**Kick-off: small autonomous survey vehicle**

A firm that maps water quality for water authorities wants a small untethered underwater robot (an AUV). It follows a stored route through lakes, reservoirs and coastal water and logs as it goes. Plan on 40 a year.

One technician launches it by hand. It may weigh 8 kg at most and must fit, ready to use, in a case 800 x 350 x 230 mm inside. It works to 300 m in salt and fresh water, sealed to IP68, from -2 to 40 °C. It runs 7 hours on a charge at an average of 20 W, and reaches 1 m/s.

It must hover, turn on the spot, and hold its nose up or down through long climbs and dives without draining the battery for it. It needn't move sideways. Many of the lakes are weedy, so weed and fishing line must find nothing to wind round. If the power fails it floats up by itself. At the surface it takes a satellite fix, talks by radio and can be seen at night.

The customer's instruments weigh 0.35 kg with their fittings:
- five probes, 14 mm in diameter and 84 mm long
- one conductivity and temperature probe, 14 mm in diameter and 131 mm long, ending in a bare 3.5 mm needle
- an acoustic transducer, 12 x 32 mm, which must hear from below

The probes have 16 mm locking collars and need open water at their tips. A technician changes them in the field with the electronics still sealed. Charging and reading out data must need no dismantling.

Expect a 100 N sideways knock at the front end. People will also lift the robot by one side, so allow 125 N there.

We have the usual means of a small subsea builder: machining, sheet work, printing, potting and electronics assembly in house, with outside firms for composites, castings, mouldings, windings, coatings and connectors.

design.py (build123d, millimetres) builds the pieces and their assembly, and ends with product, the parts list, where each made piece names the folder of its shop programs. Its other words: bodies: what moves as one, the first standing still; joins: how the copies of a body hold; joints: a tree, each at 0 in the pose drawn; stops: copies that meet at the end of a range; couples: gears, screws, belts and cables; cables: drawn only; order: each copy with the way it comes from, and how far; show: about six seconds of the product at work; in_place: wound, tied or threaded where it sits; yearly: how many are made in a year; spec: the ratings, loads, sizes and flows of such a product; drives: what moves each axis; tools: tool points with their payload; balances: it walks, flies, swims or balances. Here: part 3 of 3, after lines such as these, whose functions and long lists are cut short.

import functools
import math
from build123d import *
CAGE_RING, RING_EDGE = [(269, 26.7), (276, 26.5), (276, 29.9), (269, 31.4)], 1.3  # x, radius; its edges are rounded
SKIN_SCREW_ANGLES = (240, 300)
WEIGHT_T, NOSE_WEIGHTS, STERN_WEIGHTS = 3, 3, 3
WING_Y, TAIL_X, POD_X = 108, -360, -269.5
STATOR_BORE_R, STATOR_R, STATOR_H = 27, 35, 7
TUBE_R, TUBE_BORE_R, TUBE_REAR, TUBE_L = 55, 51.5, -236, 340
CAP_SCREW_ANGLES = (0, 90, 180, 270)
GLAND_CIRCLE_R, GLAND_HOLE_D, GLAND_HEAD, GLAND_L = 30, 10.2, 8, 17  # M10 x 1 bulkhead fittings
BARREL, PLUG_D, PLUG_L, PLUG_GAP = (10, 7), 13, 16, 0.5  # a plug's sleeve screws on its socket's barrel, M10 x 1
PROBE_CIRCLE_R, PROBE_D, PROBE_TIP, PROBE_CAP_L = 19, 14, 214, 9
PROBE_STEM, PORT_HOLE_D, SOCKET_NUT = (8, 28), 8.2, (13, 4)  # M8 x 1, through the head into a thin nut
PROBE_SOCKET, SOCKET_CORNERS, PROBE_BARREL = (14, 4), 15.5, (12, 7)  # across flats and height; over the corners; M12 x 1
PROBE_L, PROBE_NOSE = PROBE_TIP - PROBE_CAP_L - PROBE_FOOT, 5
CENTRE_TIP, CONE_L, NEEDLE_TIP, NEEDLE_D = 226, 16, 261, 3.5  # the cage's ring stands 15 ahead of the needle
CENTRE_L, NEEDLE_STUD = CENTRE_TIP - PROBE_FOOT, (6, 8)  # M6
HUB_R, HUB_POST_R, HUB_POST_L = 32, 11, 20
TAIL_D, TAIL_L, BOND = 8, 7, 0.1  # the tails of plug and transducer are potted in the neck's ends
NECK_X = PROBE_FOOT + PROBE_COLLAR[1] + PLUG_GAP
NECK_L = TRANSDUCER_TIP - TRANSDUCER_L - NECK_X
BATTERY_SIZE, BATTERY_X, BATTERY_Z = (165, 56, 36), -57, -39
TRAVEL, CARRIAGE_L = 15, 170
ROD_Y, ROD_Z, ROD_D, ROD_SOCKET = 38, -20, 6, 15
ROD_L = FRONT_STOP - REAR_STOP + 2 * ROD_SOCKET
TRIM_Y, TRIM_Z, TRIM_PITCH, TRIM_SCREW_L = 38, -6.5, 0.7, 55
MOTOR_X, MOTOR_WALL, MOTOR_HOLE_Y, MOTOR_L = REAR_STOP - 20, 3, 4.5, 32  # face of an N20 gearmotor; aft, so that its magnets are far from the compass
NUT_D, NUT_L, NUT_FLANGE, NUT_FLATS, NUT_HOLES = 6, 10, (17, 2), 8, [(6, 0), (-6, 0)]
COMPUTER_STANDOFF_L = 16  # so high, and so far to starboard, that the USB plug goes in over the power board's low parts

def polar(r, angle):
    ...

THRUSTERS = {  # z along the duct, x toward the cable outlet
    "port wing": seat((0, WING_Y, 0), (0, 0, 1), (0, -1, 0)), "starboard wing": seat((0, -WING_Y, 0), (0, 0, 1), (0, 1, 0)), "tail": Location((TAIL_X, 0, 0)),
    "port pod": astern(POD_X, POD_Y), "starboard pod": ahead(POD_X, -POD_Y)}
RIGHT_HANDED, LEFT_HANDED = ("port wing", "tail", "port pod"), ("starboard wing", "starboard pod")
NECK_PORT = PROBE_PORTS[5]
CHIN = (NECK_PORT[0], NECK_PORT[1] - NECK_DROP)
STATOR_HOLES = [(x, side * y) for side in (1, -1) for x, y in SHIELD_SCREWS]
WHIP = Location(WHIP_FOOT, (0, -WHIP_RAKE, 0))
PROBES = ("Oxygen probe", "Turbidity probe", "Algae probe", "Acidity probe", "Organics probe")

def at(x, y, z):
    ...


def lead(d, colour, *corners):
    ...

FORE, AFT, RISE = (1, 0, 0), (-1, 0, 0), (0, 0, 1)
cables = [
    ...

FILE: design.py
    lead(2, "black", (NECK_X + TAIL_L, *NECK_PORT), (NECK_X + NECK_L / 2, *NECK_PORT), (NECK_X + NECK_L / 2, *CHIN), (NECK_X + NECK_L - TAIL_L, *CHIN)),
]


# ---------------------------------------------------------------- product
def names(piece, last, first=1):
    return [f"{piece}-{k}" for k in range(first, last + 1)]


def put(items, way=None, travel=30):
    items = [items] if isinstance(items, str) else items
    return {"put": items, "from": [round(v, 4) for v in way], "travel": travel} if way else {"put": items}


def made(folder, material, finish):
    return {"folder": folder, "material": material, "finish": finish}


def steel(name):
    return {"bought": name, "material": "stainless steel 316", "finish": "stainless steel"}


def unit(name, finish, grams, material=None, threads=None):
    return {"bought": name, "finish": finish, "grams": grams, **({"material": material} if material else {}), **({"threads": threads} if threads else {})}


def thread(male, d, pitch, start, end, x=0, y=0):
    return {"male": male, "d": d, "pitch": pitch, "from": [x, y, start], "to": [x, y, end]}


def seal(size):
    return {"bought": "ORING " + size, "material": "rubber NBR", "finish": "black rubber"}


def thruster_steps(k, name):
    axis = THRUSTERS[name].z_axis.direction
    steps = [put([f"Stator-{k}", f"Magnet ring-{k}", *names("Runner ring", 2 * k, 2 * k - 1)]), put(PROPELLERS[name], axis)]
    for n, way in ((2 * k - 1, axis), (2 * k, -axis)):
        steps += [put(f"Bearing ring-{n}", way), put(f"End shield-{n}", way), put(names("Shield screw, thread lock", 3 * n, 3 * n - 2), way)]
    return {"group": name + " thruster", "steps": steps}


def plug_in(copy, stroke=BARREL[1]):
    """A plug goes in through the open belly and forward onto its socket; its lead is clipped afterwards."""
    return {"put": [copy], "path": [[-stroke, 0, 0], [0, 0, -100]]}


def outward(copies, angles):
    return [put(copy, (0, *polar(1, a)), 20) for copy, a in zip(copies, angles)]


PROPELLERS = {**dict(zip(RIGHT_HANDED, names("Right propeller", 3))), **dict(zip(LEFT_HANDED, names("Left propeller", 2)))}
YELLOW, RED, BLACK_ANODISED, SINK = "#f2be00 paint", "#b8121a plastic", "black anodised aluminium", (0, 0, -1)
RIM_MOTOR = "frameless brushless ring motor 70 x 7, potted stator, canned magnet ring with ground alumina runner rings, 14.8 V 60 W, sensorless"
TRIM_MOTOR = "N20 gear motor 100:1, 6 V 1 W, with encoder and M4 x 55 threaded shaft"
CT_PROBE = "conductivity and temperature probe 14 mm with wet-mate plug and full-length locking sleeve with pin holes, 300 m, 5 V 0.1 W"
GLAND_THREAD = [thread(True, 10, 1, 0, -GLAND_L)]
SOCKET_THREADS = GLAND_THREAD + [thread(True, BARREL[0], 1, GLAND_HEAD, GLAND_HEAD + BARREL[1])]
PLUG_THREAD = [thread(False, BARREL[0], 1, 0, BARREL[1] - PLUG_GAP)]
PORT_THREADS = [thread(True, PROBE_STEM[0], 1, 0, -PROBE_STEM[1]), thread(True, PROBE_BARREL[0], 1, PROBE_SOCKET[1], PROBE_SOCKET[1] + PROBE_BARREL[1])]
FOOT_THREAD = [thread(False, PROBE_BARREL[0], 1, 0, PROBE_BARREL[1] - PLUG_GAP)]
WATER_PROBES = ("optical oxygen probe", "turbidity probe", "chlorophyll probe", "pH probe", "fDOM probe")

product = {
    "name": "Autonomous underwater robot (AUV) with five rim thrusters",
    "yearly": 40,
    "pieces": {
        "Upper stern shell": made("upper_stern_shell", "PA12", YELLOW),
        "Lower stern shell": made("lower_stern_shell", "PA12", YELLOW),
        "Upper mid shell": made("upper_mid_shell", "PA12", YELLOW),
        "Lower mid shell": made("lower_mid_shell", "PA12", YELLOW),
        "Nose": made("nose", "PA12", YELLOW),
        "Dorsal fairing": made("dorsal_fairing", "PA12", YELLOW),
        "Strobe lens": made("strobe_lens", "resin", "#d8d4d8 plastic"),
        "Nose foam": made("nose_foam", "foam", "black paint"),  # the floats are rigid PVC foam, 300 kg/m3
        "Pod foam": made("pod_foam", "foam", "black paint"),
        "Tail foam": made("tail_foam", "foam", "black paint"),
        "Right propeller": made("right_propeller", "PA12", RED),
        "Left propeller": made("left_propeller", "PA12", RED),
        "Bearing ring": made("bearing_ring", "acetal (POM)", "#55565c plastic"),
        "End shield": made("end_shield", "aluminium 6061-T6", BLACK_ANODISED),
        "Pressure tube": made("pressure_tube", "aluminium 6061-T6", BLACK_ANODISED),
        "Rear cap": made("rear_cap", "aluminium 6061-T6", BLACK_ANODISED),
        "Front cap": made("front_cap", "aluminium 6061-T6", BLACK_ANODISED),
        "Probe head": made("probe_head", "acetal (POM)", "black plastic"),
        "Transducer neck": made("transducer_neck", "PA12", "black plastic"),
        "Rear frame": made("rear_frame", "PA12", "white plastic"),
        "Front frame": made("front_frame", "PA12", "white plastic"),
        "Battery carriage": made("carriage", "PA12", "white plastic"),
        "Trim nut": {**made("trim_nut", "phosphor bronze", "bronze"), "threads": [thread(False, 4, TRIM_PITCH, NUT_FLANGE[1], -NUT_L)]},
        "Bearing retainer": made("bearing_retainer", "aluminium 5052-H32", "aluminium"),
        "Battery clamp": made("battery_clamp", "aluminium 5052-H32", "aluminium"),
        "Clamp pad": made("clamp_pad", "foam", "black foam"),  # soft
        "Deck": made("deck", "aluminium 5052-H32", "aluminium"),
        "Keel bar": made("keel_bar", "aluminium 5052-H32", "aluminium"),
        "Nose weight": made("nose_weight", "stainless steel 316", "black paint"),
        "Stern weight": made("stern_weight", "stainless steel 316", "stainless steel"),
        "Driver board": made("driver_board", "FR4", "green"),
        "Power board": made("power_board", "FR4", "green"),
        "Autopilot board": made("autopilot_board", "FR4", "green"),
        "Probe board": made("probe_board", "FR4", "green"),
        "Leak board": made("leak_board", "FR4", "green"),
        # a motor maker winds and pots the ring motor to these sizes: it is no catalogue part
        "Stator": unit(RIM_MOTOR, "black plastic", 55, threads=[thread(False, 2, 0.4, STATOR_H / 2, -STATOR_H / 2, x, y) for x, y in STATOR_HOLES]),
        "Magnet ring": unit(RIM_MOTOR, "dark grey", 16),
        "Runner ring": unit(RIM_MOTOR, "white", 3),
        "Trim motor": unit(TRIM_MOTOR, "steel", 13, threads=[thread(False, 1.6, 0.35, 0, -3, side * MOTOR_HOLE_Y) for side in (1, -1)]),
        "Trim lead screw": unit(TRIM_MOTOR, "stainless steel", 5, "stainless steel 304", [thread(True, 4, TRIM_PITCH, 2, TRIM_SCREW_L)]),
        "Trim bearing inner ring": {"bought": "BEARING 624"}, "Trim bearing outer ring": {"bought": "BEARING 624"},
        "Battery": unit("lithium polymer battery pack 4S 14.8 V 11 Ah, 163 Wh, with protection board and thermistor", "blue plastic", 820),
        "Mission computer": unit("Raspberry Pi Zero 2 W, 5 V 1.5 W", "green plastic", 13),
        "USB plug": unit("micro-B USB plug moulded on a shielded lead, data pair and ground only", "black plastic", 2),
        "Radio module": unit("potted GNSS patch and 868 MHz radio module with LED driver, 5 V 0.5 W", "black plastic", 7),
        "Whip antenna": unit("whip antenna 868 MHz, 4 x 78, sheathed", YELLOW, 3),
        "Strobe LED": {"bought": "LED 5", "finish": "clear"},
        "Mast potting": unit("two-part polyurethane potting resin, marine", "black plastic", 3),
        "Thermal pad": unit("self-adhesive soft silicone thermal gap pad 12 x 64 x 7, 3 W/mK", "grey rubber", 15, "silicone"),
        "Anode": unit("zinc anode 12 x 9", "zinc", 7, "zinc"),
        "Reed switch": unit("moulded bistable reed switch, 0.5 A", "black plastic", 1),
        "End sensor": unit("reflective optical proximity sensor 5 x 18, 3.3 V", "black plastic", 2),  # no magnet rides on the carriage
        "Thruster socket": unit("underwater bulkhead connector M10 x 1, socket, three poles, 10 A, 300 m", "red anodised aluminium", 9, "aluminium 6061-T6", SOCKET_THREADS),
        "Thruster plug": unit("underwater cable connector, keyed plug with locking sleeve, three poles, 10 A, 300 m", "black plastic", 3, None, PLUG_THREAD),
        "Radio socket": unit("underwater bulkhead connector M10 x 1, socket, six poles, 3 A, 300 m", "red anodised aluminium", 9, "aluminium 6061-T6", SOCKET_THREADS),
        "Radio plug": unit("underwater cable connector, keyed plug with locking sleeve, six poles, 3 A, 300 m", "black plastic", 3, None, PLUG_THREAD),
        "Relief valve": unit("pressure relief valve M10 x 1, opens at 0.7 bar, bore 4, 300 m, with a port for the vacuum test", BLACK_ANODISED, 12, "aluminium 6061-T6", GLAND_THREAD),
        "Charge socket": unit("wet-pluggable right-angle bulkhead socket M10 x 1, six poles for 5 A and USB, with blanking plug", "black plastic", 16, None, GLAND_THREAD),
        "Probe socket": unit("wet-mate bulkhead connector M8 x 1, keyed socket, four poles, 300 m with open face", "titanium", 7, "titanium grade 2", PORT_THREADS),
        "Depth sensor": unit("pressure sensor 30 bar M10 x 1, I2C, 3.3 V", "red anodised aluminium", 9, "aluminium 6061-T6", GLAND_THREAD),
        "Penetrator nut": {"bought": "ISO4035 M10x1", "material": "aluminium 6061-T6", "finish": BLACK_ANODISED},

        "Socket nut, thread lock": {"bought": "ISO4035 M8x1", "material": "aluminium 6061-T6", "finish": BLACK_ANODISED},
        **{piece: unit(f"{kind} 14 mm with wet-mate plug and locking collar with pin holes, 300 m, 5 V 0.1 W", "#17171a plastic", 25, None, FOOT_THREAD + [thread(True, 10, 1, PROBE_L, PROBE_L + PROBE_NOSE)]) for piece, kind in zip(PROBES, WATER_PROBES)},
        "Acoustic transducer": unit("potted acoustic ranging transducer 12 mm, omnidirectional, with lead, 300 m, 5 V 0.3 W", "#17171a plastic", 10),
        "Transducer plug": unit("wet-mate keyed plug for potting, four poles, locking collar with pin holes, 300 m", "#17171a plastic", 6, None, FOOT_THREAD),
        "Probe cap": unit("sensing cap for 14 mm probes", "#68666c plastic", 1.5, None, [thread(False, 10, 1, 0, PROBE_CAP_L - 2)]),
        "Conductivity probe": unit(CT_PROBE, "#17171a plastic", 30, None, FOOT_THREAD + [thread(False, NEEDLE_STUD[0], 1, CENTRE_L, CENTRE_L - NEEDLE_STUD[1] - 2)]),
        "Temperature needle": unit(CT_PROBE, "titanium", 7, "titanium grade 2", [thread(True, NEEDLE_STUD[0], 1, 0, -NEEDLE_STUD[1])]),
        "Hull O-ring": seal("98x3"), "Head O-ring": seal("51.5x1.5"), "Penetrator O-ring": seal("11x1.5"), "Probe O-ring": seal("9x1.5"),
        "Guide rod": {"bought": f"hard-anodised precision shaft {ROD_D} h8 x {ROD_L:g}", "material": "aluminium 6061-T6", "finish": "grey anodised aluminium"},  # not magnetic
        "Carriage bush": unit("plastic plain bearing 6 x 8 x 12", "dark grey plastic", 0.4, "acetal (POM)"),
        "Hub post": unit(f"hexagon spacer M3 x {HUB_POST_L}, male and female", "stainless steel", 3.5, "stainless steel 303", [thread(True, 3, 0.5, 0, -6), thread(False, 3, 0.5, HUB_POST_L, HUB_POST_L - 7)]),
        "Shell insert": steel("INSERT M3x5"), "Dorsal insert": steel("INSERT M3x5"), "Frame insert": steel("INSERT M3x5"), "Carriage insert": steel("INSERT M3x5"),
        "Weight insert": steel("INSERT M3x5"), "Nose weight screw": steel("ISO7380 M3x14"), "Stern weight screw": steel("ISO7380 M3x14"),
        "Board standoff": steel("STANDOFF M3x8"), "Computer standoff": steel(f"STANDOFF M2.5x{COMPUTER_STANDOFF_L}"),
        "Shell screw": steel("ISO4762 M3x8"), "Keel screw": steel("ISO4762 M3x8"), "Slot screw": {**steel("ISO4762 M3x8"), "finish": "blackened steel"},
        "Skin screw": steel("ISO10642 M3x10"), "Tube screw": steel("ISO10642 M3x8"), "Dorsal screw": steel("ISO10642 M3x10"), "Shield screw, thread lock": steel("ISO10642 M2x8"),
        "Head screw": steel("ISO4762 M3x20"), "Leg screw": steel("ISO4762 M3x35"), "Motor screw, thread lock": steel("ISO4762 M1.6x5"), "Small board screw": steel("ISO4762 M2.5x5"),
        "Anode screw": steel("ISO7380 M3x14"), "Nut screw": steel("TAPPING 2.2x9.5"), "Retainer screw": steel("TAPPING 2.2x9.5"), "Leak board screw": steel("TAPPING 2.2x9.5"),
        "Bearing nut, thread lock": steel("ISO4035 M4"),
        "Hub screw": steel("ISO4762 M3x6"), "Clamp screw": steel("ISO7380 M3x6"), "Deck screw": steel("ISO4762 M3x6"), "Board screw": steel("ISO4762 M3x6"),
    },
    "bodies": {
        "hull": ["Pressure tube-1"],
        **{name + " rotor": [f"Magnet ring-{k}", *names("Runner ring", 2 * k, 2 * k - 1), PROPELLERS[name]] for k, name in enumerate(THRUSTERS, 1)},
        "battery": ["Battery carriage-1", "Battery-1", "Trim nut-1", *names("Carriage bush", 4), *names("Nut screw", 2), *names("Carriage insert", 4), *names("Battery clamp", 2), *names("Clamp pad", 2),
                    *names("Clamp screw", 4)],
        "trim screw": ["Trim lead screw-1", "Trim bearing inner ring-1", *names("Bearing nut, thread lock", 2)],
    },
    "joins": [
        *[[PROPELLERS[name], f"Magnet ring-{k}", "glue"] for k, name in enumerate(THRUSTERS, 1)],
        *[[copy, "Upper mid shell-1", "press"] for copy in names("Shell insert", 6)],
        *[[copy, "Upper stern shell-1", "press"] for copy in names("Shell insert", 11, 7)],
        *[[copy, "Lower stern shell-1", "press"] for copy in names("Weight insert", 2)],
        *[[copy, "Dorsal fairing-1", "press"] for copy in names("Dorsal insert", 2)],
        *[[copy, "Dorsal fairing-1", "glue"] for copy in ("Strobe lens-1", "Whip antenna-1", "Radio module-1", "Mast potting-1")],
        ["Strobe LED-1", "Strobe lens-1", "glue"], ["Nose foam-1", "Nose-1", "glue"], ["Thermal pad-1", "Deck-1", "glue"],
        *[[copy, "Transducer neck-1", "glue"] for copy in ("Transducer plug-1", "Acoustic transducer-1")], ["USB plug-1", "Mission computer-1", "press"],
        *[[f"Clamp pad-{k}", f"Battery clamp-{k}", "glue"] for k in (1, 2)],
        *[[copy, "Rear frame-1", "press"] for copy in names("Frame insert", 2)],
        *[[copy, "Front frame-1", "press"] for copy in names("Frame insert", 4, 3)],
        ["End sensor-1", "Rear frame-1", "glue"], ["Reed switch-1", "Rear frame-1", "glue"], ["End sensor-2", "Front frame-1", "glue"],
        *[[copy, "Battery carriage-1", "press"] for copy in (*names("Carriage bush", 4), *names("Carriage insert", 4))],
        *[[copy, "Deck-1", "press"] for copy in (*names("Board standoff", 12), *names("Computer standoff", 4))],
    ],
    "joints": [
        *[{"name": name, "type": "hinge", "on": "hull", "moves": name + " rotor", "at": at(*place.position), "axis": list(RISE if "pod" not in name else FORE)} for name, place in THRUSTERS.items()],
        {"name": "battery trim", "type": "slide", "on": "hull", "moves": "battery", "at": at(BATTERY_X, 0, ROD_Z), "axis": list(FORE), "range": [-TRAVEL, TRAVEL]},
        {"name": "trim screw", "type": "hinge", "on": "hull", "moves": "trim screw", "at": at(MOTOR_X, TRIM_Y, TRIM_Z), "axis": list(FORE)},
    ],
    "stops": [{"joint": "battery trim", "at": -TRAVEL, "between": ["Battery carriage-1", "Rear frame-1"]}, {"joint": "battery trim", "at": TRAVEL, "between": ["Battery carriage-1", "Front frame-1"]}],
    "couples": [{"follows": "battery trim", "drive": "trim screw", "ratio": -TRIM_PITCH / 360, "between": ["Trim nut-1", "Trim lead screw-1"]}],
    "drives": [  # the thrusters' speed is the motor's own; in water they run at about 3,600 rpm and 5 N rated, 4,500 rpm and 8 N peak
        *[{"joint": name, "by": [f"Stator-{k}", f"Magnet ring-{k}"], "rated": 0.05, "peak": 0.08, "speed": 36000} for k, name in enumerate(THRUSTERS, 1)],
        {"joint": "trim screw", "by": ["Trim motor-1", "Trim lead screw-1"], "rated": 0.02, "peak": 0.06, "speed": 900},  # 20 N on the battery asks 0.011
    ],
    "tools": [{"on": "Temperature needle-1", "at": at(NEEDLE_TIP, 0, 0), "payload_kg": 0.35}],
    "balances": True,
    "cables": cables,
    "order": [  # for service it lies belly up: seven screws free the lower stern shell, which carries no lead, and the six plugs lie open
        *[thruster_steps(k, name) for k, name in enumerate(THRUSTERS, 1)],
        {"group": "rear frame", "steps": [
            put("Rear frame-1"), put(names("Frame insert", 2), RISE, 60), put("End sensor-1", FORE), put("Reed switch-1", FORE), put("Leak board-1", AFT, 40), put(names("Leak board screw", 2), AFT, 40),
            put(["Trim motor-1", "Trim lead screw-1"], AFT, 120), put(names("Motor screw, thread lock", 2), FORE, 70), put("Bearing nut, thread lock-1", FORE, 60),
            put(["Trim bearing inner ring-1", "Trim bearing outer ring-1"], FORE, 60), put("Bearing nut, thread lock-2", FORE, 60), put("Bearing retainer-1", FORE, 60), put(names("Retainer screw", 2), FORE, 60)]},
        {"group": "carriage", "steps": [
            put("Battery carriage-1"), put(["Carriage bush-1", "Carriage bush-3"], FORE), put(["Carriage bush-2", "Carriage bush-4", "Trim nut-1"], AFT), put(names("Nut screw", 2), AFT),
            put(names("Carriage insert", 4), RISE), put("Battery-1", RISE, 50), put(names("Clamp pad", 2), RISE), put(names("Battery clamp", 2), RISE), put(names("Clamp screw", 4), RISE)]},
        {"group": "front frame", "steps": [put("Front frame-1"), put(names("Frame insert", 4, 3), RISE, 60), put("End sensor-2", AFT), put("Leak board-2", FORE), put(names("Leak board screw", 4, 3), FORE)]},
        {"group": "deck", "steps": [
            put("Deck-1"), put([*names("Board standoff", 12), *names("Computer standoff", 4)], SINK), put("Thermal pad-1", RISE),
            put(["Driver board-1", "Power board-1", "Autopilot board-1", "Mission computer-1"], RISE),
            put([*names("Board screw", 12), *names("Small board screw", 4)], RISE),
            {"put": ["USB plug-1"], "path": [[-8, 0, 0], [0, 0, 30]]}]},
        {"group": "front end", "steps": [
            put("Probe head-1"), put(names("Probe O-ring", 7), FORE), put(names("Probe socket", 7), FORE, 40), put(names("Socket nut, thread lock", 7), AFT), put(names("Hub post", 3), AFT),
            put(names("Head O-ring", 2), AFT, 40), put("Front cap-1", AFT, 60), put(names("Head screw", 4), FORE), put("Probe board-1", AFT), put(names("Hub screw", 3), AFT),
            put(names("Hull O-ring", 4, 3), AFT), put("Anode-2", FORE), put("Anode screw-2", FORE)]},
        {"group": "transducer", "steps": [put("Transducer neck-1"), put("Acoustic transducer-1", FORE), put("Transducer plug-1", AFT)]},
        {"group": "lens", "steps": [put("Strobe lens-1"), put("Strobe LED-1", FORE)]},
        {"group": "fairing", "steps": [
            put("Dorsal fairing-1"), put([*names("Dorsal insert", 2), "Radio module-1"], SINK), put("Whip antenna-1", WHIP.z_axis.direction), put("@lens", AFT),
            {"put": ["Mast potting-1"], "in_place": "poured"}]},
        {"group": "stern top", "steps": [put("Upper stern shell-1"), put(names("Shell insert", 11, 7), SINK), put("@fairing", RISE), put(names("Dorsal screw", 2), SINK, 70)]},
        {"group": "stern bottom", "steps": [
            put("Lower stern shell-1"), put(names("Weight insert", 2), SINK), *[put(copy, SINK) for copy in names("Stern weight", STERN_WEIGHTS)], put(names("Stern weight screw", 2), SINK)]},
        {"group": "nose", "steps": [put("Nose-1"), put("Nose foam-1", AFT, 130)]},
        {"group": "mid top", "steps": [put("Upper mid shell-1"), put(names("Shell insert", 6), SINK)]},
        {"group": "wings", "steps": [
            put("Lower mid shell-1"), *[put(f"@{name} thruster", RISE, 40) for name in ("port wing", "starboard wing")], put("@mid top", RISE, 30), put(names("Shell screw", 6), SINK, 60)]},
        put("Rear cap-1"), put(names("Hull O-ring", 2), FORE), put("Anode-1", AFT), put("Anode screw-1", AFT), put(names("Penetrator O-ring", 9), AFT),
        put([*names("Thruster socket", 5), "Radio socket-1", "Relief valve-1", "Charge socket-1", "Depth sensor-1"], AFT), put(names("Penetrator nut", 9), FORE),
        put("@rear frame", FORE, 40), put(names("Leg screw", 4), FORE, 80), put(names("Guide rod", 2), FORE), put("@carriage", FORE, 220), put("@front frame", FORE, 70),
        put("Keel bar-1", SINK), put(names("Keel screw", 2), RISE, 100), put("@deck", RISE, 60), put(names("Deck screw", 4), RISE, 60),
        put("Pressure tube-1", FORE, TUBE_L), *outward(names("Tube screw", 4), CAP_SCREW_ANGLES),
        put("@front end", FORE, 40), *outward(names("Tube screw", 6, 5), CAP_SCREW_ANGLES[1::2]),
        *[put(copy, FORE, 40) for copy in names("Nose weight", NOSE_WEIGHTS)], put(names("Nose weight screw", 2), FORE),
        put(["Conductivity probe-1", "Temperature needle-1"], FORE), put("@transducer", FORE, 150), put([piece + "-1" for piece in PROBES], FORE, 150), put(names("Probe cap", 5), FORE, 60),
        put("@nose", FORE, 190), *outward(names("Skin screw", 4, 3), SKIN_SCREW_ANGLES), *outward(names("Slot screw", 2), CAP_SCREW_ANGLES[::2]),
        put("@wings", AFT, 360), {"put": ["@stern top"], "path": [[-12, 0, 0], [0, 0, 80]]},
        plug_in("Radio plug-1", 10), *[plug_in(copy) for copy in names("Thruster plug", 2)],  # belly up from here on; the deep plugs go first, while the float's room is empty
        put("Tail foam-1", SINK, 100), *[put(f"@{name} thruster", SINK, 100) for name in ("tail", "port pod", "starboard pod")],
        *[plug_in(copy) for copy in names("Thruster plug", 5, 3)], put([*names("Pod foam", 2), "Tail foam-2"], SINK, 100),
        put("@stern bottom", SINK, 70), put(names("Shell screw", 11, 7), SINK, 60), *outward(names("Skin screw", 2), SKIN_SCREW_ANGLES),
    ],
    "show": [
        {"move": {"port pod": 1080, "starboard pod": -1080}, "seconds": 1.5, "steady": True},
        {"move": {"port pod": 2160, "starboard pod": -2160, "port wing": -1080, "starboard wing": 1080, "tail": -720, "trim screw": -7200}, "seconds": 2, "steady": True},
        {"move": {"port pod": 2880, "starboard pod": -1440}, "seconds": 1, "steady": True},
        {"move": {"port wing": 0, "starboard wing": 0, "tail": 0, "trim screw": 7200}, "seconds": 2, "steady": True},
        {"light": True, "seconds": 0.5},
    ],
    "spec": {"size": [715, 308, 200], "grams": 6530, "depth_m": 300, "ip": 68, "volts": 14.8, "watts": 20, "run_hours": 7, "use": "outdoor, wet, sea water", "celsius": [-2, 40],
             "loads": [{"on": "Nose-1", "newtons": 100, "way": list(RISE), "at": at(CAGE_RING[2][0] - 1.5, 0, -CAGE_RING[2][1] - 0.3)},
                       {"on": "Lower mid shell-1", "newtons": 125, "way": list(RISE), "at": at(-45, WING_Y, -8)}]},
}
